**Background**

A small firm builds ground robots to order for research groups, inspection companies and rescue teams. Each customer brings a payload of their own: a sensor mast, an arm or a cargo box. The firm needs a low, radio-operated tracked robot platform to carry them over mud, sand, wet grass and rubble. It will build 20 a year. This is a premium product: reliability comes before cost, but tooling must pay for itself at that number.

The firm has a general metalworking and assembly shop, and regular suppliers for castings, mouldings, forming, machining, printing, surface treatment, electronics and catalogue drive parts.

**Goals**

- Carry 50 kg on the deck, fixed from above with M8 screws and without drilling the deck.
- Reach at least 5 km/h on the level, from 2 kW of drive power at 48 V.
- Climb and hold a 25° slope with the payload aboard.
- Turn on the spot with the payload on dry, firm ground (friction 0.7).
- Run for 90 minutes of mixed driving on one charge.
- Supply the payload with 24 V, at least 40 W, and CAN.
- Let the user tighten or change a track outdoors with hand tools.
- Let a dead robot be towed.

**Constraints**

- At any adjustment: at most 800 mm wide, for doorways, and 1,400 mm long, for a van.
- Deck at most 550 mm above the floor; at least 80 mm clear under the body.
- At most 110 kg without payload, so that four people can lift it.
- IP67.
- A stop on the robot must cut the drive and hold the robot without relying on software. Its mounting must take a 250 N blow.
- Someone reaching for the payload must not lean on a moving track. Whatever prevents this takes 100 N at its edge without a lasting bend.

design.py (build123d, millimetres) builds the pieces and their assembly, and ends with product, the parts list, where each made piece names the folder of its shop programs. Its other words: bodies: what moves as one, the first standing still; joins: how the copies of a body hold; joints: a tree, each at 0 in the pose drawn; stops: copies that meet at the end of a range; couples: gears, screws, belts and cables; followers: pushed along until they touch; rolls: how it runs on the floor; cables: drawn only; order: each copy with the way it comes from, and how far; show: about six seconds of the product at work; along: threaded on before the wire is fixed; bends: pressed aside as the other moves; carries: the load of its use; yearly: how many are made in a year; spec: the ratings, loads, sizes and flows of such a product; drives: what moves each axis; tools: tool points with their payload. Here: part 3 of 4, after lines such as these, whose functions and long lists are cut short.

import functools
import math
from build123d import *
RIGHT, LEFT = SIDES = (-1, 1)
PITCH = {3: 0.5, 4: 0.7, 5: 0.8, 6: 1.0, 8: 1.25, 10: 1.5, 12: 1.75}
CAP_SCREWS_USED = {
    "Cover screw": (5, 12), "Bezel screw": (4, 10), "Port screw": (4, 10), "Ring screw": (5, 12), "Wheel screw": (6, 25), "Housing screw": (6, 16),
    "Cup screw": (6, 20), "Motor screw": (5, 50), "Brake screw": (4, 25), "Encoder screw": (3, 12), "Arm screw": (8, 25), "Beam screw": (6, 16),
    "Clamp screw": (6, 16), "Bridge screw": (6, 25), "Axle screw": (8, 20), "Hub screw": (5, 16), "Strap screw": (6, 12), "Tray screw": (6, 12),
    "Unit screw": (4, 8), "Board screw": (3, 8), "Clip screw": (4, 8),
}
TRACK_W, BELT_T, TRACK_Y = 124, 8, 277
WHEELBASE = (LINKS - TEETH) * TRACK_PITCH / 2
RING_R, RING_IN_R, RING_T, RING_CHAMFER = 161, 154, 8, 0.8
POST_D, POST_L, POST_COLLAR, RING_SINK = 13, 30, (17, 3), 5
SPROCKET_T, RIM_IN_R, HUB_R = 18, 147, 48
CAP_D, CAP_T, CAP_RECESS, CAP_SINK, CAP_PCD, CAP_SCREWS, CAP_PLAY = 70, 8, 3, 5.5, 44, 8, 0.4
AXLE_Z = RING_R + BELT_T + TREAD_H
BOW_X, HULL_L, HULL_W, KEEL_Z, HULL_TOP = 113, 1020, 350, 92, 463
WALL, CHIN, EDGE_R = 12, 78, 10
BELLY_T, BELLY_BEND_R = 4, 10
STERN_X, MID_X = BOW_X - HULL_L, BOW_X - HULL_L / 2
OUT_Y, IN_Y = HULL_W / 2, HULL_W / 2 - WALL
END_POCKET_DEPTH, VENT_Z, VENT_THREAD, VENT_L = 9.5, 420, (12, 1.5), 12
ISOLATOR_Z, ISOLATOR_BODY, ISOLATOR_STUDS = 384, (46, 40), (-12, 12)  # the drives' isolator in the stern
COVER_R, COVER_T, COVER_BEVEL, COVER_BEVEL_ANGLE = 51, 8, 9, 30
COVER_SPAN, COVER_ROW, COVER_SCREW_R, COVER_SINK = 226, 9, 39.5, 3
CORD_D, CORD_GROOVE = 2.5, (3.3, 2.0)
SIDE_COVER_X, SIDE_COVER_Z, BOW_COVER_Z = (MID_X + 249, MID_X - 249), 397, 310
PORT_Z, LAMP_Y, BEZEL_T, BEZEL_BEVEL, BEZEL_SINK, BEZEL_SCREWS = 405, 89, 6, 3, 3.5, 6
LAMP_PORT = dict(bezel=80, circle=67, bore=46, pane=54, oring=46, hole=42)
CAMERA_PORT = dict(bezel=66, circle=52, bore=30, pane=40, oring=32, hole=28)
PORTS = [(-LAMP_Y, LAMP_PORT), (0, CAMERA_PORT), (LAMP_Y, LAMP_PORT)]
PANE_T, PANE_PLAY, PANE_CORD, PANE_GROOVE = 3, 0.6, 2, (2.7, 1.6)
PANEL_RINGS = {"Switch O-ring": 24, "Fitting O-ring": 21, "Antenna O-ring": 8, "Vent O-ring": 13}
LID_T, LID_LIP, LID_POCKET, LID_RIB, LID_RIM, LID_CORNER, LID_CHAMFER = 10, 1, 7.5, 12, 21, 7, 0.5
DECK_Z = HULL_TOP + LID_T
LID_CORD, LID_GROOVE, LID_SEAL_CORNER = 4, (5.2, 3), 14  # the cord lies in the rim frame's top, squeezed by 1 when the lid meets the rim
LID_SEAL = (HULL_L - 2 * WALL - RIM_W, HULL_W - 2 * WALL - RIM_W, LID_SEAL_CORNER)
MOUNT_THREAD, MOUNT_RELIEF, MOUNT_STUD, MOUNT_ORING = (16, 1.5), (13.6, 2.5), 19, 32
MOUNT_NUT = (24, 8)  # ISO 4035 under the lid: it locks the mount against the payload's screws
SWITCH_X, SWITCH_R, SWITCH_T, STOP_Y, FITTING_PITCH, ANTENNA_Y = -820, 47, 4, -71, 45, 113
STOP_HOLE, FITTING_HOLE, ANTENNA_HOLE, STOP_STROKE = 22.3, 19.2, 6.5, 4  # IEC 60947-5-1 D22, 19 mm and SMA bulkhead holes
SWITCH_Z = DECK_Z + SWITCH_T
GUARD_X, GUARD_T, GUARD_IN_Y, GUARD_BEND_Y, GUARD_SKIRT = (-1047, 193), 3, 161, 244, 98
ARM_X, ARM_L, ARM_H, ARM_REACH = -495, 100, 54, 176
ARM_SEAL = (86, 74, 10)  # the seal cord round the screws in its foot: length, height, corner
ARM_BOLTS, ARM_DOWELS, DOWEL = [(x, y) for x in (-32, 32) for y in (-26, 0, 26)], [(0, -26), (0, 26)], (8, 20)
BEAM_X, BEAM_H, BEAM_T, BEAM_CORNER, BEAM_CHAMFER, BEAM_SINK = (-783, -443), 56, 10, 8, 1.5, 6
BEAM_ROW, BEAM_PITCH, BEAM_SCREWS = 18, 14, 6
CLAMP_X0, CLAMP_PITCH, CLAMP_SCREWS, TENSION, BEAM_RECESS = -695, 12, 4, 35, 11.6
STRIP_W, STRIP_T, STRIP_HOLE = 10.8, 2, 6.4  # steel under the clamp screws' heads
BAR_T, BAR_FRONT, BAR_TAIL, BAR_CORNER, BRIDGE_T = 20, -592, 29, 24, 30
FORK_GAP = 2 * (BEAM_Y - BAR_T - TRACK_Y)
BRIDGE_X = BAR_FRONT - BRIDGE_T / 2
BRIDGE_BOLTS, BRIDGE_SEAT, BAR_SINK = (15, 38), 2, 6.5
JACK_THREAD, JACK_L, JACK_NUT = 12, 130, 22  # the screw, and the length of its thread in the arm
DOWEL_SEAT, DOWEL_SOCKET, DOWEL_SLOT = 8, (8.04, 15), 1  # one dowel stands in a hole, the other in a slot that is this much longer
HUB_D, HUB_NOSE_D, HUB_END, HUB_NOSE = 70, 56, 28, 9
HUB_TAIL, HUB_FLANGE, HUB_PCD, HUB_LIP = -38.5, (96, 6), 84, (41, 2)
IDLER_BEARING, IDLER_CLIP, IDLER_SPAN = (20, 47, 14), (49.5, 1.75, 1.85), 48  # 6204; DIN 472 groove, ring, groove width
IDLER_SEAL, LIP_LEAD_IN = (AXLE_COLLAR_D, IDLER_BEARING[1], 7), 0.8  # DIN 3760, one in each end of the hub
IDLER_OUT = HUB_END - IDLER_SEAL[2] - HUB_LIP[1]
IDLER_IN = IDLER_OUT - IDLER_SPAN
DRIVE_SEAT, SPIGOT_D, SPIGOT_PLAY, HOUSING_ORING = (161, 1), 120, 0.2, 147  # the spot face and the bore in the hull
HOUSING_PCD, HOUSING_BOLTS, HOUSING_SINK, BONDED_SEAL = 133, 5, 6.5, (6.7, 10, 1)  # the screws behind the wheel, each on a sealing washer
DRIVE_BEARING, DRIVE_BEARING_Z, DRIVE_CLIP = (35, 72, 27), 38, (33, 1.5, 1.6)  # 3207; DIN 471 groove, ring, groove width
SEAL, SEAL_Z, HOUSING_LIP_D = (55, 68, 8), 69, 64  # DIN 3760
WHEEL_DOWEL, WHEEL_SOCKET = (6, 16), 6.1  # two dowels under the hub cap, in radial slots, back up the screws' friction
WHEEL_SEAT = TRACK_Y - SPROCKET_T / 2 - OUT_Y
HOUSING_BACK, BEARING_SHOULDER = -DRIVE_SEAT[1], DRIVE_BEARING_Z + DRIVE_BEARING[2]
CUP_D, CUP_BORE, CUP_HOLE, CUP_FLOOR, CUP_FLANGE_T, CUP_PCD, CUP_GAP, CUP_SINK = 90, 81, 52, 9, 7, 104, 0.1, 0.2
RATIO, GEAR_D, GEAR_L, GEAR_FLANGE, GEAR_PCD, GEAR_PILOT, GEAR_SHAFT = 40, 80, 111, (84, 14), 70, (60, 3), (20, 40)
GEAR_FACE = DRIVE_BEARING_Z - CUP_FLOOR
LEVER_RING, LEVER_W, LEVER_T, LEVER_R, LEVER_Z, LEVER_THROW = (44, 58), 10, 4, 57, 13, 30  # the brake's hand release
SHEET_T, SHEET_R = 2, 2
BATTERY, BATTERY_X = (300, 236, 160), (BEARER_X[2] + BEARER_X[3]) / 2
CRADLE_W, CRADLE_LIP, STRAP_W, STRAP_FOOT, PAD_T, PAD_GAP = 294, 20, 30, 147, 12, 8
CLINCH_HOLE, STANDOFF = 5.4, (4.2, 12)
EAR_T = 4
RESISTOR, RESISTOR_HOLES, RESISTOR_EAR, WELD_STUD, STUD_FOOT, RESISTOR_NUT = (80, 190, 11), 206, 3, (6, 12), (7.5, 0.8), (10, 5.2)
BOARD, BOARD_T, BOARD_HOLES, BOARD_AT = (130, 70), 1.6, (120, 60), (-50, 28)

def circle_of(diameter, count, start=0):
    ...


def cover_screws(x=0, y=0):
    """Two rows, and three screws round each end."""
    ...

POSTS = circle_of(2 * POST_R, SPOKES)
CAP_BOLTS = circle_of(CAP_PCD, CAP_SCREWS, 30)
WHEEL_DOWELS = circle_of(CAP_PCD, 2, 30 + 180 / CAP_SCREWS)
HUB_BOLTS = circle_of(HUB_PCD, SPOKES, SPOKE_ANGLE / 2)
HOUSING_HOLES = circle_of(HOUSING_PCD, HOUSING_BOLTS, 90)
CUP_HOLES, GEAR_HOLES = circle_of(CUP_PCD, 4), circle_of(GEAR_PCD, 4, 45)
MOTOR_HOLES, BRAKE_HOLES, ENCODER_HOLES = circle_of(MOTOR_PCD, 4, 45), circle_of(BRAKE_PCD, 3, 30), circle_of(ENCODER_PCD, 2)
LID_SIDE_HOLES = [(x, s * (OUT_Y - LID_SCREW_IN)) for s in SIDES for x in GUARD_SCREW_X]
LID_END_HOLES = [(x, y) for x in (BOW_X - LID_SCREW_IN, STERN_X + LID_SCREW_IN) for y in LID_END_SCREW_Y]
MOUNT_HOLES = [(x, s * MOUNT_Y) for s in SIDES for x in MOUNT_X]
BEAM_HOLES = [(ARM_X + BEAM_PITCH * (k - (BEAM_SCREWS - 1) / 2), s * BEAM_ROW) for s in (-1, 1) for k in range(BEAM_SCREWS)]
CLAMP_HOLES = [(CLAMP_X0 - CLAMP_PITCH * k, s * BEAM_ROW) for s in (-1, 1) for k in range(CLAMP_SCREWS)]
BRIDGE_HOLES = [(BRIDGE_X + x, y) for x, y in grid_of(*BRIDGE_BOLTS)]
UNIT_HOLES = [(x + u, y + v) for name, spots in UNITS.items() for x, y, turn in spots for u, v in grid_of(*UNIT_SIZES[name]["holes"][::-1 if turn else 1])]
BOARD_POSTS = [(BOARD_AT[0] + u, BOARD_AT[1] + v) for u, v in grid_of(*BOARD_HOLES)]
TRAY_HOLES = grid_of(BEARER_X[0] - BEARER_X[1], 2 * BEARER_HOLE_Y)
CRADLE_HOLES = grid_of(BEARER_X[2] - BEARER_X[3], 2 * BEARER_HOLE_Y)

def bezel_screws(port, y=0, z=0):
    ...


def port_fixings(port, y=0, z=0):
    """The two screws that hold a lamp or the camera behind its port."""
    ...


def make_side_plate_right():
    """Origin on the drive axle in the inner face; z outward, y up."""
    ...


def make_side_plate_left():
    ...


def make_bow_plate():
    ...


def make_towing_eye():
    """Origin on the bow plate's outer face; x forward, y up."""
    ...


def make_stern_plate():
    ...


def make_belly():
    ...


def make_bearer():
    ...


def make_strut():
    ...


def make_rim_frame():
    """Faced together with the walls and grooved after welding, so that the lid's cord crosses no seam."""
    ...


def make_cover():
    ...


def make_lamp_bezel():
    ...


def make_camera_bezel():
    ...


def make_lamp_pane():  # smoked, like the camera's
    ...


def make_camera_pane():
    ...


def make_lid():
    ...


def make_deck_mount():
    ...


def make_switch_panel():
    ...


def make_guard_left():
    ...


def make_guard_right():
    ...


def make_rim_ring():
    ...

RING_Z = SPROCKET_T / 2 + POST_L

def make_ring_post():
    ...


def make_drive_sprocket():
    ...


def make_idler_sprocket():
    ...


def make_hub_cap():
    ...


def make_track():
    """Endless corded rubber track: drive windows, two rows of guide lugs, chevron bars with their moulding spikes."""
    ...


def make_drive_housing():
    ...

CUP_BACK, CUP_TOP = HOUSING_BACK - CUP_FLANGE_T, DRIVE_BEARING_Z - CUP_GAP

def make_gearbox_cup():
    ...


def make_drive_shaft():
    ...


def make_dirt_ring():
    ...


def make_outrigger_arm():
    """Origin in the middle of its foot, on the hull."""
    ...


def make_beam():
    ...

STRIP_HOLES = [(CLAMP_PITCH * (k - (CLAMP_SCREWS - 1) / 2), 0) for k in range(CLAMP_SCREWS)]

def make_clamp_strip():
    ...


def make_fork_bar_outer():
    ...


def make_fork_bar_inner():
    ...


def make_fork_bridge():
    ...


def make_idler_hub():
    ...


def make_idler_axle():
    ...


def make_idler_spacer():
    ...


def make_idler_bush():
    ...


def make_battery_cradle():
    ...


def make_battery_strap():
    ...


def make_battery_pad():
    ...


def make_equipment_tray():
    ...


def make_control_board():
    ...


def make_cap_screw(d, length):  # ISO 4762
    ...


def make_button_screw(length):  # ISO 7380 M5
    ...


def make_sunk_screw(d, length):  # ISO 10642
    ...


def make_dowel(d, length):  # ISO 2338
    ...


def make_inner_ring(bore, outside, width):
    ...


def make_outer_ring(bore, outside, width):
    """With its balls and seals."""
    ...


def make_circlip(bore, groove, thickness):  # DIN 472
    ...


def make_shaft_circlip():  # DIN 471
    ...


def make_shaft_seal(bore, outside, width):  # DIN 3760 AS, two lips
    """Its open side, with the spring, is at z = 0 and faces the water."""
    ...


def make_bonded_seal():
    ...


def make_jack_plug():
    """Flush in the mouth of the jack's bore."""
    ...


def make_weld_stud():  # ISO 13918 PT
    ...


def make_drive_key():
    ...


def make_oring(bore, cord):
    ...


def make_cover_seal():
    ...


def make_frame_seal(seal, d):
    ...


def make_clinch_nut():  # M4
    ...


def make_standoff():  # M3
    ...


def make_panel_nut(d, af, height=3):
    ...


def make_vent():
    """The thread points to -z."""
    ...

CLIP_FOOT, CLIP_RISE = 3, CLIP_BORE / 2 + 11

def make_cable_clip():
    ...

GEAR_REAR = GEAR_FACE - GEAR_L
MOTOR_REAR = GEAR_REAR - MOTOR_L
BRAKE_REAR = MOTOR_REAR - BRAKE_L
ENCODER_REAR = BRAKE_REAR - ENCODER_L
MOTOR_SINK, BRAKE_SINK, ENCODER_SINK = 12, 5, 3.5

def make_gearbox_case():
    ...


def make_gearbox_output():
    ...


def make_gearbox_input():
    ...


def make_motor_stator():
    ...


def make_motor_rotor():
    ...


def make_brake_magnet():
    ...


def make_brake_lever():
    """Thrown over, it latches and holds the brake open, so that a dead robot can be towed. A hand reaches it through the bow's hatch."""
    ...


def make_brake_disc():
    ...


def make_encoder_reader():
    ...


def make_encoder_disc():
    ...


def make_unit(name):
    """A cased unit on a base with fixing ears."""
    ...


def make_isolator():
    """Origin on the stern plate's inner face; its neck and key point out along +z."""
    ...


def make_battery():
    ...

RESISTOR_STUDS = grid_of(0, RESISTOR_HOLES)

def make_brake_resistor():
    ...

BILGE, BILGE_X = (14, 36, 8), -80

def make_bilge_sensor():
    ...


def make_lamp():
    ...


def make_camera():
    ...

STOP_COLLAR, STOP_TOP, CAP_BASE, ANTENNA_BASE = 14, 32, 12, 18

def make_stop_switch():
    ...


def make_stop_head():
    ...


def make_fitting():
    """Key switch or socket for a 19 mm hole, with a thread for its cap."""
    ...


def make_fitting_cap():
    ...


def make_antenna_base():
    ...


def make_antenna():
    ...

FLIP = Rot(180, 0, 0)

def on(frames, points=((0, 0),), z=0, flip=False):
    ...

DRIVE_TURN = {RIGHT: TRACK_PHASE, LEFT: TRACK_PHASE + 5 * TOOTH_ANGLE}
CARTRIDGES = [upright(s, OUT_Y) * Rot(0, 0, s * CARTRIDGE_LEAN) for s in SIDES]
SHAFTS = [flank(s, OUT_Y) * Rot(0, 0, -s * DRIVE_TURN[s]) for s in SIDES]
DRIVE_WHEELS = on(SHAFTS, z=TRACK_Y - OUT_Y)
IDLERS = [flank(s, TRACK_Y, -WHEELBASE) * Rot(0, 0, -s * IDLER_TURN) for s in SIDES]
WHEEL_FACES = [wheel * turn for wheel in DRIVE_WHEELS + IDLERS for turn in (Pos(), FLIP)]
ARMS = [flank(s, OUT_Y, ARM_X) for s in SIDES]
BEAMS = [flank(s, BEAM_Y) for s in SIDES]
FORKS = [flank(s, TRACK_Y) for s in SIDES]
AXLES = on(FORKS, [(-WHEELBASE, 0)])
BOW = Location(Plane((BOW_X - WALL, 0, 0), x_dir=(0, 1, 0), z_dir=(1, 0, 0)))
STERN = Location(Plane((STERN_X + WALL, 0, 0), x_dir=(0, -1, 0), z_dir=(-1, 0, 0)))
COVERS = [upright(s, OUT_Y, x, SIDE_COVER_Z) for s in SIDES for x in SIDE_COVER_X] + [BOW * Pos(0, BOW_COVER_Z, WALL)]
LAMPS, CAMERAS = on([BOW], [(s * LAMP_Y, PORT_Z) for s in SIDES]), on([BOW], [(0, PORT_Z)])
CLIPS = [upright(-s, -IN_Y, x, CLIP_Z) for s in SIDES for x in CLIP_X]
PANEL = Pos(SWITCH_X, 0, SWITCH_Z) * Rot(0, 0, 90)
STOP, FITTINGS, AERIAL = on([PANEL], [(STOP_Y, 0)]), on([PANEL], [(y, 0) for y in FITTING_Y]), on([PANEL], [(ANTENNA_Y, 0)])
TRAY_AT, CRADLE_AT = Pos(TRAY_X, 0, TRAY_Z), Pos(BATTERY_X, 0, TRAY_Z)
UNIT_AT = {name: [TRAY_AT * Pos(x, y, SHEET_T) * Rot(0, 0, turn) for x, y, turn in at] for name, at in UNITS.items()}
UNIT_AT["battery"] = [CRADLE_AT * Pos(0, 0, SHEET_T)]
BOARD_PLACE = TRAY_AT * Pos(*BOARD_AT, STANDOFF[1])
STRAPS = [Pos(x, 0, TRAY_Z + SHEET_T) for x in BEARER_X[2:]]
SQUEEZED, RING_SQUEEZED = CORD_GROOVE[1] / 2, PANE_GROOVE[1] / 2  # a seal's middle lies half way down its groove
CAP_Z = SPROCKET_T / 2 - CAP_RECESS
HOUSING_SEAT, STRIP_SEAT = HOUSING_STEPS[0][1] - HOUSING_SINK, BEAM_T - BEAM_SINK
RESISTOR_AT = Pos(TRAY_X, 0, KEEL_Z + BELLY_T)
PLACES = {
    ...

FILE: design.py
    "Cover seal": on(COVERS, z=SQUEEZED) + [PANEL * Pos(0, 0, -SWITCH_T - SQUEEZED)],
    "Cover screw": on(COVERS, cover_screws(), COVER_T - COVER_SINK),
    "Lamp bezel": on(LAMPS, z=WALL),
    "Camera bezel": on(CAMERAS, z=WALL),
    "Lamp pane": on(LAMPS, z=WALL - PANE_T),
    "Camera pane": on(CAMERAS, z=WALL - PANE_T),
    "Lamp O-ring": on(LAMPS, z=WALL - PANE_T - RING_SQUEEZED),
    "Camera O-ring": on(CAMERAS, z=WALL - PANE_T - RING_SQUEEZED),
    "Bezel screw": on([BOW], [p for y, port in PORTS for p in bezel_screws(port, y, PORT_Z)], WALL + BEZEL_T - BEZEL_SINK),
    "Lamp": LAMPS,
    "Camera": CAMERAS,
    "Port screw": on([BOW], [p for y, port in PORTS for p in port_fixings(port, y, PORT_Z)], -EAR_T, True),
    "Lid": [Pos(0, 0, HULL_TOP)],
    "Lid seal": [Pos(MID_X, 0, HULL_TOP - LID_GROOVE[1] / 2)],
    "Lid screw": on([Pos()], LID_END_HOLES, DECK_Z),
    "Mount O-ring": on([Pos()], MOUNT_HOLES, DECK_Z - RING_SQUEEZED),
    "Deck mount": [Pos(x, y, DECK_Z) * Rot(0, 0, 30) for x, y in MOUNT_HOLES],
    "Mount nut": on([Pos()], MOUNT_HOLES, HULL_TOP, True),
    "Guard right": [Pos(0, 0, DECK_Z)],
    "Guard left": [Pos(0, 0, DECK_Z)],
    "Guard screw": on([Pos()], LID_SIDE_HOLES, DECK_Z + GUARD_T),
    "Switch panel": on([PANEL], z=-SWITCH_T),
    "Panel screw": on([PANEL], cover_screws()),
    "Stop switch": STOP,
    "Stop head": STOP,
    "Stop nut": on(STOP, z=-SWITCH_T, flip=True),
    "Charge socket": FITTINGS[:1],
    "Payload socket": FITTINGS[1:2],
    "Key switch": FITTINGS[2:],
    "Fitting cap": FITTINGS,
    "Fitting nut": on(FITTINGS, z=-SWITCH_T, flip=True),
    "Antenna base": AERIAL,
    "Antenna": AERIAL,
    "Antenna nut": on(AERIAL, z=-SWITCH_T, flip=True),
    "Track": [Pos(0, s * TRACK_Y, AXLE_Z) for s in SIDES],
    "Drive sprocket": on(DRIVE_WHEELS, z=-SPROCKET_T / 2),
    "Idler sprocket": on(IDLERS, z=SPROCKET_T / 2, flip=True),
    "Ring post": on(DRIVE_WHEELS + IDLERS, POSTS),
    "Rim ring": on(WHEEL_FACES, z=RING_Z),
    "Ring screw": on(WHEEL_FACES, POSTS, RING_Z + RING_T - RING_SINK),
    "Hub cap": on(DRIVE_WHEELS, z=CAP_Z),
    "Wheel screw": on(DRIVE_WHEELS, CAP_BOLTS, CAP_Z + CAP_T - CAP_SINK),
    "Wheel dowel": on(SHAFTS, WHEEL_DOWELS, WHEEL_SEAT - DOWEL_SEAT),
    "Drive housing": CARTRIDGES,
    "Housing O-ring": on(CARTRIDGES, z=HOUSING_BACK - SQUEEZED),
    "Bonded seal": on(CARTRIDGES, HOUSING_HOLES, HOUSING_SEAT),
    "Housing screw": on(CARTRIDGES, HOUSING_HOLES, HOUSING_SEAT + BONDED_SEAL[2]),
    "Shaft seal": on(CARTRIDGES, z=SEAL_Z + SEAL[2], flip=True),
    "Drive bearing outer ring": on(CARTRIDGES, z=DRIVE_BEARING_Z),
    "Drive bearing inner ring": on(SHAFTS, z=DRIVE_BEARING_Z),
    "Drive circlip": on(SHAFTS, z=DRIVE_BEARING_Z - DRIVE_CLIP[1]),
    "Drive shaft": SHAFTS,
    "Dirt ring": SHAFTS,
    "Gearbox cup": CARTRIDGES,
    "Cup screw": on(CARTRIDGES, CUP_HOLES, CUP_BACK, True),
    "Drive key": SHAFTS,
    "Gearbox case": CARTRIDGES,
    "Gearbox output": SHAFTS,
    "Gearbox input": CARTRIDGES,
    "Gearbox screw": on(CARTRIDGES, GEAR_HOLES, CUP_TOP - CUP_SINK),
    "Motor stator": CARTRIDGES,
    "Motor rotor": CARTRIDGES,
    "Motor screw": on(CARTRIDGES, MOTOR_HOLES, MOTOR_REAR + MOTOR_SINK, True),
    "Brake magnet": CARTRIDGES,
    "Brake disc": CARTRIDGES,
    "Brake lever": CARTRIDGES,
    "Brake screw": on(CARTRIDGES, BRAKE_HOLES, BRAKE_REAR + BRAKE_SINK, True),
    "Encoder reader": CARTRIDGES,
    "Encoder disc": CARTRIDGES,
    "Encoder screw": on(CARTRIDGES, ENCODER_HOLES, ENCODER_REAR + ENCODER_SINK, True),
    "Outrigger arm": ARMS,
    "Arm seal": on(ARMS, z=SQUEEZED),
    "Arm dowel": on(ARMS, ARM_DOWELS, -DOWEL_SEAT),
    "Arm screw": on(ARMS, ARM_BOLTS, -WALL, True),
    "Beam": BEAMS,
    "Beam screw": on(BEAMS, BEAM_HOLES, BEAM_T - BEAM_SINK),
    "Clamp strip": on(BEAMS, [(CLAMP_X0 - STRIP_HOLES[-1][0], s * BEAM_ROW) for s in (-1, 1)], STRIP_SEAT),
    "Clamp screw": on(BEAMS, CLAMP_HOLES, STRIP_SEAT + STRIP_T),
    "Fork bar outer": on(FORKS, z=FORK_GAP / 2),
    "Fork bar inner": on(FORKS, z=-FORK_GAP / 2, flip=True),
    "Fork bridge": on(FORKS, [(BRIDGE_X, 0)]),
    "Bridge screw": on([fork * turn for fork in FORKS for turn in (Pos(), FLIP)], BRIDGE_HOLES, FORK_GAP / 2 + BAR_T - BAR_SINK),
    "Jack screw": [Pos(BAR_FRONT + JACK_L, s * TRACK_Y, AXLE_Z) * Rot(0, 90, 0) for s in SIDES],
    "Jack plug": [Pos(ARM_X + ARM_L / 2, s * TRACK_Y, AXLE_Z) * Rot(0, 90, 0) for s in SIDES],
    "Idler axle": AXLES,
    "Axle screw": on(AXLES, z=-FORK_GAP / 2 - BAR_T, flip=True),
    "Idler bearing outer ring": [idler * Pos(0, 0, z) for idler in IDLERS for z in (IDLER_IN, IDLER_OUT - IDLER_BEARING[2])],
    "Idler bearing inner ring": [axle * Pos(0, 0, z) for axle in AXLES for z in (IDLER_IN, IDLER_OUT - IDLER_BEARING[2])],
    "Idler spacer": on(AXLES, z=IDLER_IN + IDLER_BEARING[2]),
    "Idler bush": on(AXLES, z=-FORK_GAP / 2),
    "Idler hub": IDLERS,
    "Idler circlip": on(IDLERS, z=IDLER_IN - IDLER_CLIP[1]),
    "Idler seal": [idler * seat for idler in IDLERS for seat in (Pos(0, 0, IDLER_IN - IDLER_CLIP[1] - IDLER_SEAL[2]), Pos(0, 0, HUB_END) * FLIP)],
    "Hub screw": on(IDLERS, HUB_BOLTS, -SPROCKET_T / 2 - HUB_FLANGE[1], True),
    "Battery cradle": [CRADLE_AT],
    "Battery": UNIT_AT["battery"],
    "Battery pad": on(STRAPS, z=BATTERY[2] + PAD_GAP - PAD_T),
    "Battery strap": STRAPS,
    "Strap screw": on([CRADLE_AT], CRADLE_HOLES, 2 * SHEET_T),
    "Equipment tray": [TRAY_AT],
    "Tray screw": on([TRAY_AT], TRAY_HOLES, SHEET_T),
    "Clinch nut": on([TRAY_AT], UNIT_HOLES, flip=True),
    "Unit screw": on([TRAY_AT], UNIT_HOLES, SHEET_T + EAR_T),
    "Standoff": on([TRAY_AT], BOARD_POSTS),
    "Control board": [BOARD_PLACE],
    "Board screw": on([TRAY_AT], BOARD_POSTS, STANDOFF[1] + BOARD_T),
    "Motor controller": UNIT_AT["controller"],
    "Contactor": UNIT_AT["contactor"],
    "Safety relay": UNIT_AT["safety"],
    "Brake chopper": UNIT_AT["chopper"],
    "Brake resistor": [RESISTOR_AT],
    "Resistor nut": on([RESISTOR_AT], RESISTOR_STUDS, RESISTOR_EAR),
    "Isolator": [STERN * Pos(0, ISOLATOR_Z, 0)],
    "Isolator nut": [STERN * Pos(0, ISOLATOR_Z, WALL)],
    "Main fuse": UNIT_AT["fuse"],
    "Converter": UNIT_AT["converter"],
    "Computer": UNIT_AT["computer"],
    "Radio": UNIT_AT["radio"],
    "Inertial sensor": UNIT_AT["imu"],
    "Bilge sensor": [Pos(BILGE_X, 0, KEEL_Z + BELLY_T)],
    "Cable clip": CLIPS,
    "Clip screw": on(CLIPS, z=CLIP_FOOT),
}


def placed(piece, name):
    return [place * piece for place in PLACES[name]]


if __name__ == "__main__":
    assembly = Compound(children=[
        *placed(make_side_plate_right(), "Side plate right"),  # Side plate right
        *placed(make_side_plate_left(), "Side plate left"),  # Side plate left
        *placed(make_bow_plate(), "Bow plate"),  # Bow plate
        *placed(make_stern_plate(), "Stern plate"),  # Stern plate
        *placed(make_belly(), "Belly"),  # Belly
        *placed(make_bearer(), "Bearer"),  # Bearer
        *placed(make_strut(), "Strut"),  # Strut
        *placed(make_rim_frame(), "Rim frame"),  # Rim frame
        *placed(make_weld_stud(), "Weld stud"),  # Weld stud
        *placed(make_towing_eye(), "Towing eye"),  # Towing eye
        *placed(make_vent(), "Vent"),  # Vent
        *placed(make_oring(PANEL_RINGS["Vent O-ring"], PANE_CORD), "Vent O-ring"),  # Vent O-ring
        *placed(make_oring(PANEL_RINGS["Switch O-ring"], PANE_CORD), "Switch O-ring"),  # Switch O-ring
        *placed(make_oring(PANEL_RINGS["Fitting O-ring"], PANE_CORD), "Fitting O-ring"),  # Fitting O-ring
        *placed(make_oring(PANEL_RINGS["Antenna O-ring"], PANE_CORD), "Antenna O-ring"),  # Antenna O-ring
        *placed(make_cover(), "Cover"),  # Cover
        *placed(make_cover_seal(), "Cover seal"),  # Cover seal
        *placed(make_cap_screw(*CAP_SCREWS_USED["Cover screw"]), "Cover screw"),  # Cover screw
        *placed(make_lamp_bezel(), "Lamp bezel"),  # Lamp bezel
        *placed(make_camera_bezel(), "Camera bezel"),  # Camera bezel
        *placed(make_lamp_pane(), "Lamp pane"),  # Lamp pane
        *placed(make_camera_pane(), "Camera pane"),  # Camera pane
        *placed(make_oring(LAMP_PORT["oring"], PANE_CORD), "Lamp O-ring"),  # Lamp O-ring
        *placed(make_oring(CAMERA_PORT["oring"], PANE_CORD), "Camera O-ring"),  # Camera O-ring
        *placed(make_cap_screw(*CAP_SCREWS_USED["Bezel screw"]), "Bezel screw"),  # Bezel screw
        *placed(make_lamp(), "Lamp"),  # Lamp
        *placed(make_camera(), "Camera"),  # Camera
        *placed(make_cap_screw(*CAP_SCREWS_USED["Port screw"]), "Port screw"),  # Port screw
        *placed(make_lid(), "Lid"),  # Lid
        *placed(make_frame_seal(LID_SEAL, LID_CORD), "Lid seal"),  # Lid seal
        *placed(make_sunk_screw(4, 16), "Lid screw"),  # Lid screw
        *placed(make_oring(MOUNT_ORING, PANE_CORD), "Mount O-ring"),  # Mount O-ring
        *placed(make_deck_mount(), "Deck mount"),  # Deck mount
        *placed(make_panel_nut(MOUNT_THREAD[0], *MOUNT_NUT), "Mount nut"),  # Mount nut
        *placed(make_guard_right(), "Guard right"),  # Guard right
        *placed(make_guard_left(), "Guard left"),  # Guard left
        *placed(make_button_screw(20), "Guard screw"),  # Guard screw
        *placed(make_switch_panel(), "Switch panel"),  # Switch panel
        *placed(make_button_screw(10), "Panel screw"),  # Panel screw
        *placed(make_stop_switch(), "Stop switch"),  # Stop switch
        *placed(make_stop_head(), "Stop head"),  # Stop head
        *placed(make_panel_nut(22, 28), "Stop nut"),  # Stop nut
        *placed(make_fitting(), "Charge socket"),  # Charge socket
        *placed(make_fitting(), "Payload socket"),  # Payload socket
        *placed(make_fitting(), "Key switch"),  # Key switch
        *placed(make_fitting_cap(), "Fitting cap"),  # Fitting cap
        *placed(make_panel_nut(19, 24), "Fitting nut"),  # Fitting nut
        *placed(make_antenna_base(), "Antenna base"),  # Antenna base
        *placed(make_antenna(), "Antenna"),  # Antenna
        *placed(make_panel_nut(6.35, 10), "Antenna nut"),  # Antenna nut
        *placed(make_track(), "Track"),  # Track
        *placed(make_drive_sprocket(), "Drive sprocket"),  # Drive sprocket
        *placed(make_idler_sprocket(), "Idler sprocket"),  # Idler sprocket

        *placed(make_ring_post(), "Ring post"),  # Ring post
        *placed(make_rim_ring(), "Rim ring"),  # Rim ring
        *placed(make_cap_screw(*CAP_SCREWS_USED["Ring screw"]), "Ring screw"),  # Ring screw
        *placed(make_hub_cap(), "Hub cap"),  # Hub cap
        *placed(make_cap_screw(*CAP_SCREWS_USED["Wheel screw"]), "Wheel screw"),  # Wheel screw
        *placed(make_dowel(*WHEEL_DOWEL), "Wheel dowel"),  # Wheel dowel
        *placed(make_drive_housing(), "Drive housing"),  # Drive housing
        *placed(make_oring(HOUSING_ORING, CORD_D), "Housing O-ring"),  # Housing O-ring
        *placed(make_bonded_seal(), "Bonded seal"),  # Bonded seal
        *placed(make_cap_screw(*CAP_SCREWS_USED["Housing screw"]), "Housing screw"),  # Housing screw
        *placed(make_shaft_seal(*SEAL), "Shaft seal"),  # Shaft seal
        *placed(make_outer_ring(*DRIVE_BEARING), "Drive bearing outer ring"),  # Drive bearing outer ring
        *placed(make_inner_ring(*DRIVE_BEARING), "Drive bearing inner ring"),  # Drive bearing inner ring
        *placed(make_shaft_circlip(), "Drive circlip"),  # Drive circlip
        *placed(make_drive_shaft(), "Drive shaft"),  # Drive shaft
        *placed(make_dirt_ring(), "Dirt ring"),  # Dirt ring
        *placed(make_gearbox_cup(), "Gearbox cup"),  # Gearbox cup
        *placed(make_cap_screw(*CAP_SCREWS_USED["Cup screw"]), "Cup screw"),  # Cup screw
        *placed(make_drive_key(), "Drive key"),  # Drive key
        *placed(make_gearbox_case(), "Gearbox case"),  # Gearbox case
        *placed(make_gearbox_output(), "Gearbox output"),  # Gearbox output
        *placed(make_gearbox_input(), "Gearbox input"),  # Gearbox input
        *placed(make_sunk_screw(6, 16), "Gearbox screw"),  # Gearbox screw
        *placed(make_motor_stator(), "Motor stator"),  # Motor stator
        *placed(make_motor_rotor(), "Motor rotor"),  # Motor rotor
        *placed(make_cap_screw(*CAP_SCREWS_USED["Motor screw"]), "Motor screw"),  # Motor screw
        *placed(make_brake_magnet(), "Brake magnet"),  # Brake magnet
        *placed(make_brake_disc(), "Brake disc"),  # Brake disc
        *placed(make_brake_lever(), "Brake lever"),  # Brake lever
        *placed(make_cap_screw(*CAP_SCREWS_USED["Brake screw"]), "Brake screw"),  # Brake screw
        *placed(make_encoder_reader(), "Encoder reader"),  # Encoder reader
        *placed(make_encoder_disc(), "Encoder disc"),  # Encoder disc
        *placed(make_cap_screw(*CAP_SCREWS_USED["Encoder screw"]), "Encoder screw"),  # Encoder screw
        *placed(make_outrigger_arm(), "Outrigger arm"),  # Outrigger arm
        *placed(make_frame_seal(ARM_SEAL, CORD_D), "Arm seal"),  # Arm seal
        *placed(make_dowel(*DOWEL), "Arm dowel"),  # Arm dowel
        *placed(make_cap_screw(*CAP_SCREWS_USED["Arm screw"]), "Arm screw"),  # Arm screw
        *placed(make_beam(), "Beam"),  # Beam
        *placed(make_cap_screw(*CAP_SCREWS_USED["Beam screw"]), "Beam screw"),  # Beam screw
        *placed(make_clamp_strip(), "Clamp strip"),  # Clamp strip
        *placed(make_cap_screw(*CAP_SCREWS_USED["Clamp screw"]), "Clamp screw"),  # Clamp screw
        *placed(make_fork_bar_outer(), "Fork bar outer"),  # Fork bar outer
        *placed(make_fork_bar_inner(), "Fork bar inner"),  # Fork bar inner
        *placed(make_fork_bridge(), "Fork bridge"),  # Fork bridge
        *placed(make_cap_screw(*CAP_SCREWS_USED["Bridge screw"]), "Bridge screw"),  # Bridge screw
        *placed(make_cap_screw(JACK_THREAD, JACK_L), "Jack screw"),  # Jack screw
        *placed(make_jack_plug(), "Jack plug"),  # Jack plug
        *placed(make_idler_axle(), "Idler axle"),  # Idler axle
        *placed(make_cap_screw(*CAP_SCREWS_USED["Axle screw"]), "Axle screw"),  # Axle screw
        *placed(make_outer_ring(*IDLER_BEARING), "Idler bearing outer ring"),  # Idler bearing outer ring
        *placed(make_inner_ring(*IDLER_BEARING), "Idler bearing inner ring"),  # Idler bearing inner ring
        *placed(make_idler_spacer(), "Idler spacer"),  # Idler spacer
        *placed(make_idler_bush(), "Idler bush"),  # Idler bush
        *placed(make_idler_hub(), "Idler hub"),  # Idler hub
        *placed(make_circlip(IDLER_BEARING[1], *IDLER_CLIP[:2]), "Idler circlip"),  # Idler circlip
        *placed(make_shaft_seal(*IDLER_SEAL), "Idler seal"),  # Idler seal
        *placed(make_cap_screw(*CAP_SCREWS_USED["Hub screw"]), "Hub screw"),  # Hub screw
        *placed(make_battery_cradle(), "Battery cradle"),  # Battery cradle
        *placed(make_battery(), "Battery"),  # Battery
        *placed(make_battery_pad(), "Battery pad"),  # Battery pad
        *placed(make_battery_strap(), "Battery strap"),  # Battery strap
        *placed(make_cap_screw(*CAP_SCREWS_USED["Strap screw"]), "Strap screw"),  # Strap screw
        *placed(make_equipment_tray(), "Equipment tray"),  # Equipment tray
        *placed(make_cap_screw(*CAP_SCREWS_USED["Tray screw"]), "Tray screw"),  # Tray screw
        *placed(make_clinch_nut(), "Clinch nut"),  # Clinch nut
        *placed(make_cap_screw(*CAP_SCREWS_USED["Unit screw"]), "Unit screw"),  # Unit screw
        *placed(make_standoff(), "Standoff"),  # Standoff
        *placed(make_control_board(), "Control board"),  # Control board
        *placed(make_cap_screw(*CAP_SCREWS_USED["Board screw"]), "Board screw"),  # Board screw
        *placed(make_unit("controller"), "Motor controller"),  # Motor controller
        *placed(make_unit("contactor"), "Contactor"),  # Contactor
        *placed(make_unit("safety"), "Safety relay"),  # Safety relay
        *placed(make_unit("chopper"), "Brake chopper"),  # Brake chopper
        *placed(make_brake_resistor(), "Brake resistor"),  # Brake resistor
        *placed(make_panel_nut(WELD_STUD[0], *RESISTOR_NUT), "Resistor nut"),  # Resistor nut
        *placed(make_isolator(), "Isolator"),  # Isolator
        *placed(make_panel_nut(22, 28), "Isolator nut"),  # Isolator nut
        *placed(make_unit("fuse"), "Main fuse"),  # Main fuse
        *placed(make_unit("converter"), "Converter"),  # Converter
        *placed(make_unit("computer"), "Computer"),  # Computer
        *placed(make_unit("radio"), "Radio"),  # Radio
        *placed(make_unit("imu"), "Inertial sensor"),  # Inertial sensor
        *placed(make_bilge_sensor(), "Bilge sensor"),  # Bilge sensor
        *placed(make_cable_clip(), "Cable clip"),  # Cable clip
        *placed(make_cap_screw(*CAP_SCREWS_USED["Clip screw"]), "Clip screw"),  # Clip screw
    ])


# ---------------------------------------------------------------- the product

def every(*names):
    return [f"{name}-{k + 1}" for name in names for k in range(len(PLACES[name]))]


def share(k, parts, *names):
    """The k-th of so many equal shares of these pieces' copies."""
    return [f"{name}-{n + 1}" for name in names for size in [len(PLACES[name]) // parts] for n in range(k * size, (k + 1) * size)]


def thread(male, d, pitch, z0, z1, at=(0, 0)):
    return {"male": male, "d": d, "pitch": pitch, "from": [*at, z0], "to": [*at, z1]}


def made(name, finish, material="aluminium 6061-T6", **more):
    return {name: {"folder": name.lower().replace(" ", "_"), "material": material, "finish": finish, **more}}


def bought(name, what, finish, material, grams, **more):
    return {name: {"bought": what, "finish": finish, "material": material, "grams": grams, **more}}


def standard(name, what, finish="stainless steel", material="stainless steel 304"):
    return {name: {"bought": what, "finish": finish, "material": material}}


HULL_BLUE, ANODISED_BLUE, BLACK, BRIGHT, SMOKED = "#1f74cf paint", "#0f7fbf anodised aluminium", "#1c1c20 anodised aluminium", "aluminium", "dark grey clear"
SHEET, STAINLESS, STEEL, PLASTIC, EPDM = "aluminium 5052-H32", "stainless steel 304", "steel C45", "PA6-GF30", "rubber EPDM"
GUARD_SHEET, SHAFT_STEEL = "aluminium 7075-T6", "stainless steel 420"  # a guard springs back from a hand's weight; the seal runs on a hardened land
GEARBOX = "planetary gearbox 40:1, two stages, frame 80, 110 N m rated, 176 N m peak, output shaft 20 with key"
MOTOR = "brushless motor 48 V 1000 W, 4000 rpm, 2.4 N m rated, 4.8 N m peak, with Hall sensors and thermistor"
BRAKE = "spring-applied brake 24 V 20 W, 3 N m, with a latching hand release that resets when the coil is powered"
ENCODER = "magnetic incremental encoder 5 V, 1024 lines"
STOP_BUTTON = "emergency stop button 22 mm, 40 mm head, push-pull, two normally closed contacts, 24 V 3 A, IP67"
SHAFT_SEAL = "double-lip shaft seal DIN 3760 AS {}x{}x{} with stainless spring, packed with grease"
DRIVE_RACE = "double-row angular contact ball bearing 3207-2RS 35x72x27"
LOCKED = "A2 with locking patch"
FITTING_THREADS = [thread(True, 19, 1, 0, -12), thread(True, 22, 1.5, 6, CAP_BASE + 12)]

PIECES = {
    **made("Side plate right", HULL_BLUE), **made("Side plate left", HULL_BLUE), **made("Bow plate", HULL_BLUE), **made("Stern plate", HULL_BLUE),
    **made("Belly", HULL_BLUE, SHEET), **made("Bearer", HULL_BLUE), **made("Strut", HULL_BLUE, "aluminium 6063-T6"), **made("Rim frame", HULL_BLUE), **made("Towing eye", HULL_BLUE),
    **made("Lid", HULL_BLUE, threads=[thread(False, *MOUNT_THREAD, LID_T, 0, at) for at in MOUNT_HOLES]),
    **made("Deck mount", BRIGHT, threads=[thread(True, *MOUNT_THREAD, -MOUNT_RELIEF[1], -MOUNT_STUD)]),
    **made("Switch panel", BRIGHT, SHEET), **made("Guard right", BRIGHT, GUARD_SHEET), **made("Guard left", BRIGHT, GUARD_SHEET),
    **made("Cover", BLACK), **made("Lamp bezel", BLACK), **made("Camera bezel", BLACK), **made("Lamp pane", SMOKED, "PC"), **made("Camera pane", SMOKED, "PC"),
    **made("Drive sprocket", BLACK), **made("Idler sprocket", BLACK), **made("Rim ring", ANODISED_BLUE), **made("Ring post", BLACK), **made("Hub cap", BLACK),
    **made("Drive housing", BLACK), **made("Drive shaft", "stainless steel", SHAFT_STEEL), **made("Gearbox cup", BLACK), **made("Dirt ring", "black plastic", "acetal (POM)"),
    **made("Outrigger arm", BLACK), **made("Beam", ANODISED_BLUE), **made("Fork bar outer", BLACK), **made("Fork bar inner", BLACK),
    **made("Clamp strip", "stainless steel", STAINLESS), **made("Fork bridge", BLACK), **made("Idler hub", BLACK), **made("Idler axle", "stainless steel", "stainless steel 303"),
    **made("Idler spacer", "stainless steel", "stainless steel 303"), **made("Idler bush", "stainless steel", "stainless steel 303"),
    **made("Battery cradle", BRIGHT, SHEET), **made("Battery strap", BRIGHT, SHEET), **made("Battery pad", "black foam", "foam"), **made("Equipment tray", BRIGHT, SHEET),
    **made("Control board", "green plastic", "FR4"),
    **bought("Track", "endless corded rubber track 124 x 42 x 64", "black rubber", "rubber NR", 4150),
    **bought("Cover seal", "EPDM seal cord 2.5, spliced, 647 long", "black rubber", EPDM, 4),
    **standard("Lamp O-ring", "ORING 46x2", "black rubber", EPDM), **standard("Camera O-ring", "ORING 32x2", "black rubber", EPDM),
    **standard("Mount O-ring", "ORING 32x2", "black rubber", EPDM), **standard("Housing O-ring", "ORING 147x2.5", "black rubber", "rubber NBR"),
    **bought("Arm seal", "EPDM seal cord 2.5, spliced, 303 long", "black rubber", EPDM, 2),
    **bought("Lid seal", "EPDM seal cord 4, spliced, 2568 long", "black rubber", EPDM, 38),
    **bought("Shaft seal", SHAFT_SEAL.format(*SEAL), "black rubber", "rubber NBR", 20), **bought("Idler seal", SHAFT_SEAL.format(*IDLER_SEAL), "black rubber", "rubber NBR", 14),
    **bought("Bonded seal", "bonded sealing washer M6, 6.7x10x1, stainless with NBR lip", "stainless steel", STAINLESS, 0.4),
    **bought("Drive bearing outer ring", DRIVE_RACE, "steel", "bearing steel 100Cr6", 290), **bought("Drive bearing inner ring", DRIVE_RACE, "steel", "bearing steel 100Cr6", 150),
    **bought("Idler bearing outer ring", "stainless ball bearing 6204-2RS 20x47x14", "stainless steel", "stainless steel 420", 72),
    **bought("Idler bearing inner ring", "stainless ball bearing 6204-2RS 20x47x14", "stainless steel", "stainless steel 420", 36),
    **bought("Drive circlip", "circlip DIN 471 35x1.5", "blackened steel", "spring steel", 4, flexible=True),
    **bought("Idler circlip", "circlip DIN 472 47x1.75", "stainless steel", "stainless spring steel 301", 6, flexible=True),
    **bought("Drive key", "parallel key DIN 6885 A 6x6x28", "steel", STEEL, 8),
    **bought("Gearbox case", GEARBOX, "steel", STEEL, 1750, threads=[*[thread(False, 5, 0.8, GEAR_REAR, GEAR_REAR + 12, at) for at in MOTOR_HOLES],
                                                                     *[thread(False, 6, 1, GEAR_FACE, GEAR_FACE - 10, at) for at in GEAR_HOLES]]),
    **bought("Gearbox output", GEARBOX, "steel", STEEL, 500), **bought("Gearbox input", GEARBOX, "steel", STEEL, 350),
    **bought("Motor stator", MOTOR, "black paint", "aluminium 6061-T6", 1550, threads=[thread(False, 4, 0.7, MOTOR_REAR, MOTOR_REAR + 11, at) for at in BRAKE_HOLES]),
    **bought("Motor rotor", MOTOR, "steel", STEEL, 550),
    **bought("Brake magnet", BRAKE, "zinc steel", STEEL, 480, threads=[thread(False, 3, 0.5, BRAKE_REAR, BRAKE_REAR + 8, at) for at in ENCODER_HOLES]),
    **bought("Brake disc", BRAKE, "steel", STEEL, 45), **bought("Brake lever", BRAKE, "red paint", STEEL, 45),
    **bought("Encoder reader", ENCODER, "black plastic", PLASTIC, 20), **bought("Encoder disc", ENCODER, "steel", STEEL, 10),
    **bought("Battery", "LiFePO4 battery 48 V 30 Ah, 60 A, 120 A peak, with two carrying handles, protection board, thermistor and a fused charge inlet that a pilot contact switches on", "dark grey plastic", "ABS V0", 15000),
    **bought("Motor controller", "brushless motor controller 48 V, 25 A rated, 50 A peak, CAN, with safe torque off", "aluminium", "aluminium 6063-T6", 380),
    **bought("Contactor", "DC contactor 48 V 100 A with precharge and mirror contact, coil 24 V 6 W", "black plastic", "PBT-GF30 V0", 260),
    **bought("Safety relay", "two-channel safety relay 24 V 2 W, three contacts of 6 A, with monitored reset and feedback loop", "yellow plastic", "PA6 V0", 150),
    **bought("Brake chopper", "brake chopper 48 V 20 A, switching at 59 V", "aluminium", "aluminium 6063-T6", 120),
    **bought("Brake resistor", "flat aluminium-cased brake resistor 3.3 ohm, 200 W rated, 1000 W for a minute, with thermal switch", "aluminium", "aluminium 6063-T6", 380),
    **bought("Weld stud", "aluminium weld stud ISO 13918 PT M6x12", "aluminium", SHEET, 1, threads=[thread(True, WELD_STUD[0], PITCH[6], STUD_FOOT[1], WELD_STUD[1])]),
    **bought("Isolator", "battery isolator switch 48 V 100 A, IP67", "red plastic", "PBT-GF30 V0", 130, threads=[thread(True, 22, 1.5, 4, WALL + 6)]),
    **bought("Isolator nut", "panel nut M22x1.5", "black plastic", PLASTIC, 2, threads=[thread(False, 22, 1.5, 0, 3)]),
    **bought("Main fuse", "fuse holder with MIDI fuse 58 V 80 A", "black plastic", "PBT-GF30 V0", 55),
    **bought("Converter", "DC-DC converter 48 V to 24 V 150 W with input fuse and enable input", "aluminium", "aluminium 6063-T6", 220),
    **bought("Computer", "fanless computer 24 V 15 W with CAN, USB and Ethernet", "dark grey paint", "aluminium 6063-T6", 330),
    **bought("Radio", "data radio 2.4 GHz, 5 V 2 W", "blue plastic", "ABS", 50),
    **bought("Inertial sensor", "inertial sensor 5 V, CAN", "orange plastic", "ABS", 25),
    **bought("Bilge sensor", "moisture sensor 5 V, self-adhesive", "white plastic", "ABS", 6),
    **bought("Lamp", "LED lamp module 24 V 6 W", "black paint", "aluminium 6063-T6", 85),
    **bought("Camera", "USB camera module 5 V 1 W", "black plastic", "ABS", 45),
    **bought("Stop switch", STOP_BUTTON, "black plastic", PLASTIC, 40, threads=[thread(True, 22, 1.5, 0, -12)]),
    **bought("Stop head", STOP_BUTTON, "#d21f2c plastic", PLASTIC, 12),
    **bought("Stop nut", "panel nut M22x1.5", "black plastic", PLASTIC, 2, threads=[thread(False, 22, 1.5, 0, 3)]),
    **bought("Charge socket", "sealed panel socket, 2 poles and a pilot contact, 48 V 15 A", "stainless steel", STAINLESS, 45, threads=FITTING_THREADS),
    **bought("Payload socket", "sealed panel socket, 4 poles, 24 V 2 A and CAN", "stainless steel", STAINLESS, 45, threads=FITTING_THREADS),
    **bought("Key switch", "sealed key switch 48 V 1 A, off, on and a sprung start position", "stainless steel", STAINLESS, 45, threads=FITTING_THREADS),
    **bought("Fitting cap", "sealing cap M22x1.5", "black plastic", PLASTIC, 9, threads=[thread(False, 22, 1.5, CAP_BASE, CAP_BASE + 12)]),
    **bought("Fitting nut", "panel nut M19x1", "stainless steel", STAINLESS, 5, threads=[thread(False, 19, 1, 0, 3)]),
    **bought("Antenna base", "SMA bulkhead antenna base", "stainless steel", STAINLESS, 18, threads=[thread(True, 6.35, 0.7, 0, -12), thread(True, 6, 1, ANTENNA_BASE, ANTENNA_BASE + 6)]),
    **bought("Antenna", "whip antenna 2.4 GHz", "black plastic", "TPU", 12, threads=[thread(False, 6, 1, ANTENNA_BASE, ANTENNA_BASE + 6)]),
    **bought("Antenna nut", "SMA nut 1/4-36", "stainless steel", STAINLESS, 1, threads=[thread(False, 6.35, 0.7, 0, 3)]),
    **bought("Vent", "membrane vent M12x1.5, IP68", "black plastic", PLASTIC, 4, threads=[thread(True, *VENT_THREAD, 0, -VENT_L)]),
    **bought("Cable clip", "cable clip 22 mm", "black plastic", "PA6", 3),
    **bought("Jack plug", "push-in hole plug 22", "grey plastic", "TPE", 1),
    **standard("Resistor nut", f"ISO4032 M6x1 {LOCKED}"), **standard("Gearbox screw", "ISO10642 M6x16 10.9 with locking patch", "blackened steel", "alloy steel 42CrMo4"),
    **standard("Arm dowel", "ISO2338 8x20"), **standard("Clinch nut", "CLINCH M4", "zinc steel", "mild steel S235"), **standard("Standoff", "STANDOFF M3x12", "zinc steel", "mild steel S235"),
    **standard("Wheel dowel", "ISO2338 6x16"), **standard("Mount nut", "ISO4035 M16x1.5", "aluminium", "aluminium 6061-T6"),
    **bought("Jack screw", f"socket cap screw M{JACK_THREAD}x{JACK_L} A2, threaded to the head, thread and tip greased", "stainless steel", STAINLESS, 122,
             threads=[thread(True, JACK_THREAD, PITCH[JACK_THREAD], -2 * PITCH[JACK_THREAD], -JACK_L)]),
    **standard("Guard screw", f"ISO7380 M5x20 {LOCKED}"), **standard("Panel screw", f"ISO7380 M5x10 {LOCKED}"), **standard("Lid screw", f"ISO10642 M4x16 {LOCKED}"),
}
for name, (d, length) in CAP_SCREWS_USED.items():
    PIECES |= standard(name, f"ISO4762 M{d}x{length} {LOCKED}")
for name, bore in PANEL_RINGS.items():
    PIECES |= standard(name, f"ORING {bore}x{PANE_CORD}", "black rubber", EPDM)

UP, DOWN, FORE, AFT = [0, 0, 1], [0, 0, -1], [1, 0, 0], [-1, 0, 0]
HAND = {RIGHT: "right", LEFT: "left"}
JACK_TURNS = TENSION / PITCH[JACK_THREAD] * 360


def put(copies, way=None, travel=40):
    return {"put": copies, "from": way, "travel": travel} if way else {"put": copies}


def lower(copies, across):
    """Down into the open hull, then sideways to its place."""
    return {"put": copies, "path": [[0, across, 0], [0, 0, HULL_TOP]]}


def wheel_steps(wheel, out, back):
    """The posts through a sprocket, then a ring and its screws on each face."""
    return [put(share(wheel, 4, "Ring post"), out, 90)] + [put(share(2 * wheel + face, 8, name), way, 60) for face, way in enumerate((out, back)) for name in ("Rim ring", "Ring screw")]


BODIES, JOINTS, STOPS, COUPLES, FOLLOWERS, DRIVES = {"hull": []}, [], [], [], [], []
ARM_STEPS, DRIVE_STEPS, TRACK_STEPS = [], [], []
JOINS = [[a, b, "weld"] for a in every("Side plate right", "Side plate left") for b in every("Bow plate", "Stern plate", "Belly", "Bearer", "Strut", "Rim frame")]  # TIG, dressed flush outside
JOINS += [[a, end, "weld"] for a in every("Belly", "Rim frame") for end in every("Bow plate", "Stern plate")] + [[stud, "Belly-1", "weld"] for stud in every("Weld stud")] + [["Towing eye-1", "Bow plate-1", "weld"]]
JOINS += [[nut, "Equipment tray-1", "press"] for nut in every("Clinch nut", "Standoff")]
JOINS += [["Bilge sensor-1", "Belly-1", "glue"]] + [[pad, strap, "glue"] for pad, strap in zip(every("Battery pad"), every("Battery strap"))]

for k, side in enumerate(SIDES):
    hand, out, back = HAND[side], [0, side, 0], [0, -side, 0]
    own = functools.partial(share, k, 2)
    one = lambda name: own(name)[0]
    pair = lambda name, n: [own(f"{name} bearing {ring} ring")[n] for ring in ("outer", "inner")]
    rims = ("Ring post", "Rim ring", "Ring screw")
    BODIES |= {
        f"{hand} wheel": own("Drive sprocket", "Hub cap", "Wheel screw", "Wheel dowel", "Drive shaft", "Drive bearing inner ring", "Drive circlip", "Dirt ring", "Drive key", "Gearbox output") + share(k, 4, *rims),
        f"{hand} rotor": own("Motor rotor", "Gearbox input", "Brake disc", "Encoder disc"),
        f"{hand} fork": own("Fork bar outer", "Fork bar inner", "Fork bridge", "Bridge screw", "Clamp strip", "Clamp screw", "Idler axle", "Axle screw", "Idler bearing inner ring", "Idler spacer", "Idler bush"),
        f"{hand} idler": own("Idler sprocket", "Idler hub", "Hub screw", "Idler bearing outer ring", "Idler circlip", "Idler seal") + share(k + 2, 4, *rims),
        f"{hand} jack": own("Jack screw"),
        f"{hand} brake lever": own("Brake lever"),
    }
    JOINTS += [
        {"name": f"{hand} drive", "type": "hinge", "on": "hull", "moves": f"{hand} wheel", "at": [0, side * TRACK_Y, AXLE_Z], "axis": [0, 1, 0]},
        {"name": f"{hand} rotor", "type": "hinge", "on": "hull", "moves": f"{hand} rotor", "at": [0, side * (OUT_Y + GEAR_REAR), AXLE_Z], "axis": [0, 1, 0]},
        {"name": f"{hand} jack", "type": "screw", "on": "hull", "moves": f"{hand} jack", "at": [ARM_X, side * TRACK_Y, AXLE_Z], "axis": AFT, "pitch": PITCH[JACK_THREAD],
         "range": [0, JACK_TURNS]},  # its working travel; turned the other way it comes right out
        {"name": f"{hand} tension", "type": "slide", "on": "hull", "moves": f"{hand} fork", "at": [BRIDGE_X, side * TRACK_Y, AXLE_Z], "axis": AFT, "range": [0, TENSION],
         "holds_by": [one("Clamp strip"), one("Beam")]},
        {"name": f"{hand} idler", "type": "hinge", "on": f"{hand} fork", "moves": f"{hand} idler", "at": [-WHEELBASE, side * TRACK_Y, AXLE_Z], "axis": [0, 1, 0]},
        {"name": f"{hand} brake release", "type": "hinge", "on": "hull", "moves": f"{hand} brake lever", "at": [0, side * (OUT_Y + MOTOR_REAR - LEVER_Z), AXLE_Z], "axis": out,
         "range": [0, LEVER_THROW], "holds_by": own("Brake lever", "Brake magnet")},
    ]
    # A track is tensioned with its clamp screws slack; they move with the fork, and the slots' ends stop them.
    STOPS += [{"joint": f"{hand} tension", "at": at, "between": [own("Clamp screw")[n], one("Beam")]} for at, n in ((0, 0), (TENSION, CLAMP_SCREWS - 1))]
    STOPS += [{"joint": f"{hand} brake release", "at": at, "between": own("Brake lever", "Brake magnet")} for at in (0, LEVER_THROW)]
    COUPLES += [
        {"follows": f"{hand} rotor", "drive": f"{hand} drive", "ratio": RATIO, "between": own("Gearbox input", "Gearbox output"), "unit": True},
        {"follows": f"{hand} idler", "drive": f"{hand} drive", "between": own("Idler sprocket", "Drive sprocket"), "belt": one("Track")},
    ]
    FOLLOWERS += [{"joint": f"{hand} tension", "between": own("Fork bridge", "Jack screw"), "toward": -1}]  # the taut track is its spring
    # 2.4 N m x 40 x 0.94 = 90 N m; the controller limits the motor to 4 N m, 150 at the wheel; 4000 rpm / 40 on a pitch radius of 167 mm is 6.3 km/h.
    # The brake gives 3 N m x 40 / 0.94 = 128 N m: under the gearbox's peak, and over twice the 50 that hold the laden robot on 25 degrees.
    DRIVES += [{"joint": f"{hand} drive", "by": own("Motor stator", "Motor rotor"), "rated": 90, "peak": 150, "speed": 600, "brake": True}]
    JOINS += [[copy, one("Drive shaft"), "press"] for copy in own("Drive bearing inner ring", "Dirt ring", "Wheel dowel")]
    JOINS += [[copy, one("Drive housing"), "press"] for copy in own("Drive bearing outer ring", "Shaft seal")]
    JOINS += [[copy, one("Idler hub"), "press"] for copy in own("Idler bearing outer ring", "Idler seal")]
    JOINS += [[post, one(wheel), "press"] for wheel, n in (("Drive sprocket", k), ("Idler sprocket", k + 2)) for post in share(n, 4, "Ring post")]
    JOINS += [[one("Drive circlip"), one("Drive shaft"), "snap"], [one("Idler circlip"), one("Idler hub"), "snap"], [one("Jack plug"), one("Outrigger arm"), "press"]]
    JOINS += [[dowel, f"Side plate {hand}-1", "press"] for dowel in own("Arm dowel")]
    key_x, key_z = circle_of(2, 1, DRIVE_TURN[side])[0]
    ARM_STEPS += [
        {"group": f"{hand} arm", "steps": [put(own("Outrigger arm")), put(own("Arm seal"), back, 10)]},
        put(own("Arm dowel"), out, 15), put([f"@{hand} arm"], out, 20), lower(own("Arm screw"), -side * 40), put(own("Beam"), out, 20), put(own("Beam screw"), out, 25),
    ]
    DRIVE_STEPS += [
        {"group": f"{hand} gearbox", "steps": [
            put(own("Gearbox case", "Gearbox output", "Gearbox input")), put(own("Drive key"), [key_x, 0, key_z], 10), put(own("Gearbox cup"), out, 90), put(own("Gearbox screw"), out, 50)]},
        {"group": f"{hand} cartridge", "steps": [
            put(own("Drive housing")), put(pair("Drive", 0), back, 75), put(own("Drive shaft"), out, 55), put(own("Drive circlip"), back, 45),
            put(own("Shaft seal"), out, 40), put(own("Dirt ring"), out, 30), put(own("Wheel dowel"), out, 20), put([f"@{hand} gearbox"], back, 80), put(own("Cup screw"), back, 100),
            put(own("Motor stator", "Motor rotor"), back, 30), put(own("Motor screw"), back, 70), put(own("Brake magnet", "Brake disc", "Brake lever"), back, 40), put(own("Brake screw"), back, 35),
            put(own("Encoder reader", "Encoder disc"), back, 15), put(own("Encoder screw"), back, 20)]},
        put(own("Housing O-ring"), out, 10), put([f"@{hand} cartridge"], out, 10 - ENCODER_REAR), put(own("Bonded seal"), out, 90), put(own("Housing screw"), out, 100),
    ]
    TRACK_STEPS += [
        {"group": f"{hand} drive wheel", "steps": [put(own("Drive sprocket")), *wheel_steps(k, out, back)]},
        put([f"@{hand} drive wheel"], out, 70), put(own("Hub cap"), out, 50), put(own("Wheel screw"), out, 60),
        {"group": f"{hand} idler wheel", "steps": [
            put(own("Idler hub")), put(pair("Idler", 1), back, 65), put(own("Idler spacer"), back, 55), put(pair("Idler", 0), back, 35), put(own("Idler circlip"), back, 20),
            put(own("Idler seal")[:1], back, 15), put(own("Idler seal")[1:], out, 15), put(own("Idler sprocket"), out, 50), put(own("Hub screw"), back, 40), *wheel_steps(k + 2, out, back)]},
        {"group": f"{hand} fork", "steps": [
            put(own("Fork bar outer")), put(own("Fork bridge"), back, 20), put(own("Bridge screw")[:len(BRIDGE_HOLES)], out, 40), put(own("Idler axle"), back, 20),
            put([f"@{hand} idler wheel"], back, 130), put(own("Idler bush"), back, 50), put(own("Fork bar inner"), back, 20),
            put(own("Bridge screw")[len(BRIDGE_HOLES):] + own("Axle screw"), back, 40)]},
        put([f"@{hand} fork"], AFT, 350),
        # The fork hangs on its greased rail and is pushed forward to the arm; the endless track is worked over the wheels from the side
        {"put": own("Track"), "in_place": "wound"},
        put(own("Jack screw"), FORE, 150), put(own("Clamp strip"), out, 15), put(own("Clamp screw"), out, 25), put(own("Jack plug"), FORE, 10),
    ]

BODIES["stop head"] = ["Stop head-1"]
JOINTS += [{"name": "stop", "type": "slide", "on": "hull", "moves": "stop head", "at": [SWITCH_X, STOP_Y, SWITCH_Z + STOP_COLLAR], "axis": DOWN, "range": [0, STOP_STROKE],
            "holds_by": ["Stop head-1", "Stop switch-1"]}]
STOPS += [{"joint": "stop", "at": at, "between": ["Stop head-1", "Stop switch-1"]} for at in (0, STOP_STROKE)]

COVER_WAYS = [[0, s, 0] for s in SIDES for _ in SIDE_COVER_X] + [FORE]
ORDER = [
    put(["Side plate right-1"]), put(["Belly-1"], [0, 1, 0]), put(every("Bow plate", "Stern plate"), [0, 1, 0]), put(every("Bearer", "Strut", "Rim frame"), [0, 1, 0]),
    put(["Side plate left-1"], [0, 1, 0]), put(every("Weld stud"), UP, 400), put(["Towing eye-1"], FORE, 20),
    put(["Vent O-ring-1"], AFT, 20), put(["Vent-1"], AFT, 20), put(["Bilge sensor-1"], UP, 400),
    *[{"put": [copy], "path": [[55, 0, 0], [0, 0, HULL_TOP]]} for copy in ("Switch O-ring-1", "Isolator-1")], put(["Isolator nut-1"], AFT, 40),
    *ARM_STEPS, *DRIVE_STEPS,
    put(every("Lamp O-ring", "Camera O-ring"), FORE, 15), put(every("Lamp pane", "Camera pane"), FORE, 15), put(every("Lamp bezel", "Camera bezel"), FORE, 15), put(every("Bezel screw"), FORE, 20),
    *[step for n, way in enumerate(COVER_WAYS, 1) for step in (
        {"group": f"cover {n}", "steps": [put([f"Cover-{n}"]), put([f"Cover seal-{n}"], [-v for v in way], 10)]},
        put([f"@cover {n}"], way, 25), put(share(n - 1, len(COVERS), "Cover screw"), way, 25))],
    put(every("Lamp", "Camera"), AFT, 20), put(every("Port screw"), AFT, 20),
    put(["Brake resistor-1"], UP, 400), put(every("Resistor nut"), UP, 400),
    {"group": "electrics", "steps": [
        put(["Equipment tray-1"]), put(every("Clinch nut", "Standoff"), DOWN, 20),
        put(every("Motor controller", "Contactor", "Safety relay", "Brake chopper", "Main fuse", "Converter", "Computer", "Radio", "Inertial sensor"), UP, 30), put(every("Unit screw"), UP, 80),
        put(["Control board-1"], UP, 70), put(every("Board screw"), UP, 70)]},
    put(["@electrics"], UP, 400), put(every("Tray screw"), UP, 400),
    put(["Battery cradle-1"], UP, 400), put(["Battery-1"], UP, 400), put(every("Battery pad"), UP, 250), put(every("Battery strap"), UP, 400), put(every("Strap screw"), UP, 400),
    *[lower(share(k, 2, name), -side * 40) for k, side in enumerate(SIDES) for name in ("Cable clip", "Clip screw")],
    {"group": "switches", "steps": [
        put(["Switch panel-1"]), put(["Switch O-ring-2", *every("Fitting O-ring", "Antenna O-ring")], UP, 10),
        put(every("Stop switch", "Stop head"), UP, 50), put(every("Charge socket", "Payload socket", "Key switch", "Antenna base"), UP, 50),
        put(every("Stop nut", "Fitting nut", "Antenna nut"), DOWN, 50), put(every("Fitting cap", "Antenna"), UP, 20)]},
    {"group": "deck", "steps": [
        put(["Lid-1"]), put(every("Mount O-ring"), UP, 10), put(every("Deck mount"), UP, 30), put(every("Mount nut"), DOWN, 20),
        put([f"Cover seal-{len(COVERS) + 1}"], UP, 10), put(["@switches"], UP, 50), put(every("Panel screw"), UP, 20)]},
    put(["Lid seal-1"], UP, 10), put(["@deck"], UP, 50), put(every("Lid screw"), UP, 30),
    *TRACK_STEPS,
    put(every("Guard right", "Guard left"), UP, 20), put(every("Guard screw"), UP, 30),
]

# Supply rails
#   48 V, 80 A: battery, main fuse, isolator, contactor with precharge, the two motor controllers (25 A each, 50 A peak); 10 mm2 throughout.
#   48 V, 20 A: the brake chopper hangs on the controllers' studs, behind the contactor. From 59 V it puts 1 kW into the resistor on the belly, so the motors
#      brake with a full battery or an open contactor; a laden descent of 25 degrees returns 650 W.
#      If the resistor's thermal switch shuts the chopper off, the controllers report the rising voltage on CAN, and the board closes the brakes.
#   48 V, 5 A: the converter is fed behind main fuse and isolator, so that the brakes close when either opens; the key switch enables it.
#      The charge socket goes to the battery's charge inlet, and is dead until the charger's plug closes the pilot contact.
#   24 V, 6 A: converter to the control board, which feeds the safety relay (0.1 A), the computer (0.7 A), the payload socket (2 A) and the lamps (0.25 A each).
#   24 V behind the safety relay: contactor coil (0.25 A) and both brakes (0.83 A each), each on a low-side switch of the board, with a 43 V suppressor for a quick drop.
#      Both contacts of the stop button go to the relay. It opens this rail and both controllers' safe-torque-off inputs, and the springs close the brakes.
#      It closes again only when the key is turned to start and the contactor's mirror contact shows it open. If the radio link is lost, the board opens its three switches.
#   5 V, 0.5 A: the board's regulator, for its controller, the inertial sensor and the bilge sensor. Camera and radio take theirs from the computer.
# Each motor has a hybrid lead from its controller (three phases of 4 mm2, Hall sensors, thermistor), and each encoder a lead of its own.
# CAN links the board with both controllers, the computer, the inertial sensor and the payload socket; a TVS array guards the pair at each of these five plugs.
POWER_D, MOTOR_LEAD_D, SHARED = 7, 11, 3.9  # two leads on one stud end to either side of it


def lead(d, colour, *corners):
    """A cable through these corners, bent at 3.2 diameters."""
    points, radius = [Vector(*c) for c in corners], max(3.2 * d, 10)
    ways = [(b - a).normalized() for a, b in zip(points, points[1:])]
    through = [(points[0], ways[0])]
    for corner, before, after in zip(points[1:], ways, ways[1:]):
        back = radius * math.tan(math.radians(before.get_angle(after)) / 2)
        through += [(corner - before * back, before), (corner + after * back, after)]
    through += [(points[-1], ways[-1])]
    return {"d": d, "finish": f"{colour} rubber", "through": [["hull", [round(v, 2) for v in p], [round(v, 4) for v in way]] for p, way in through]}
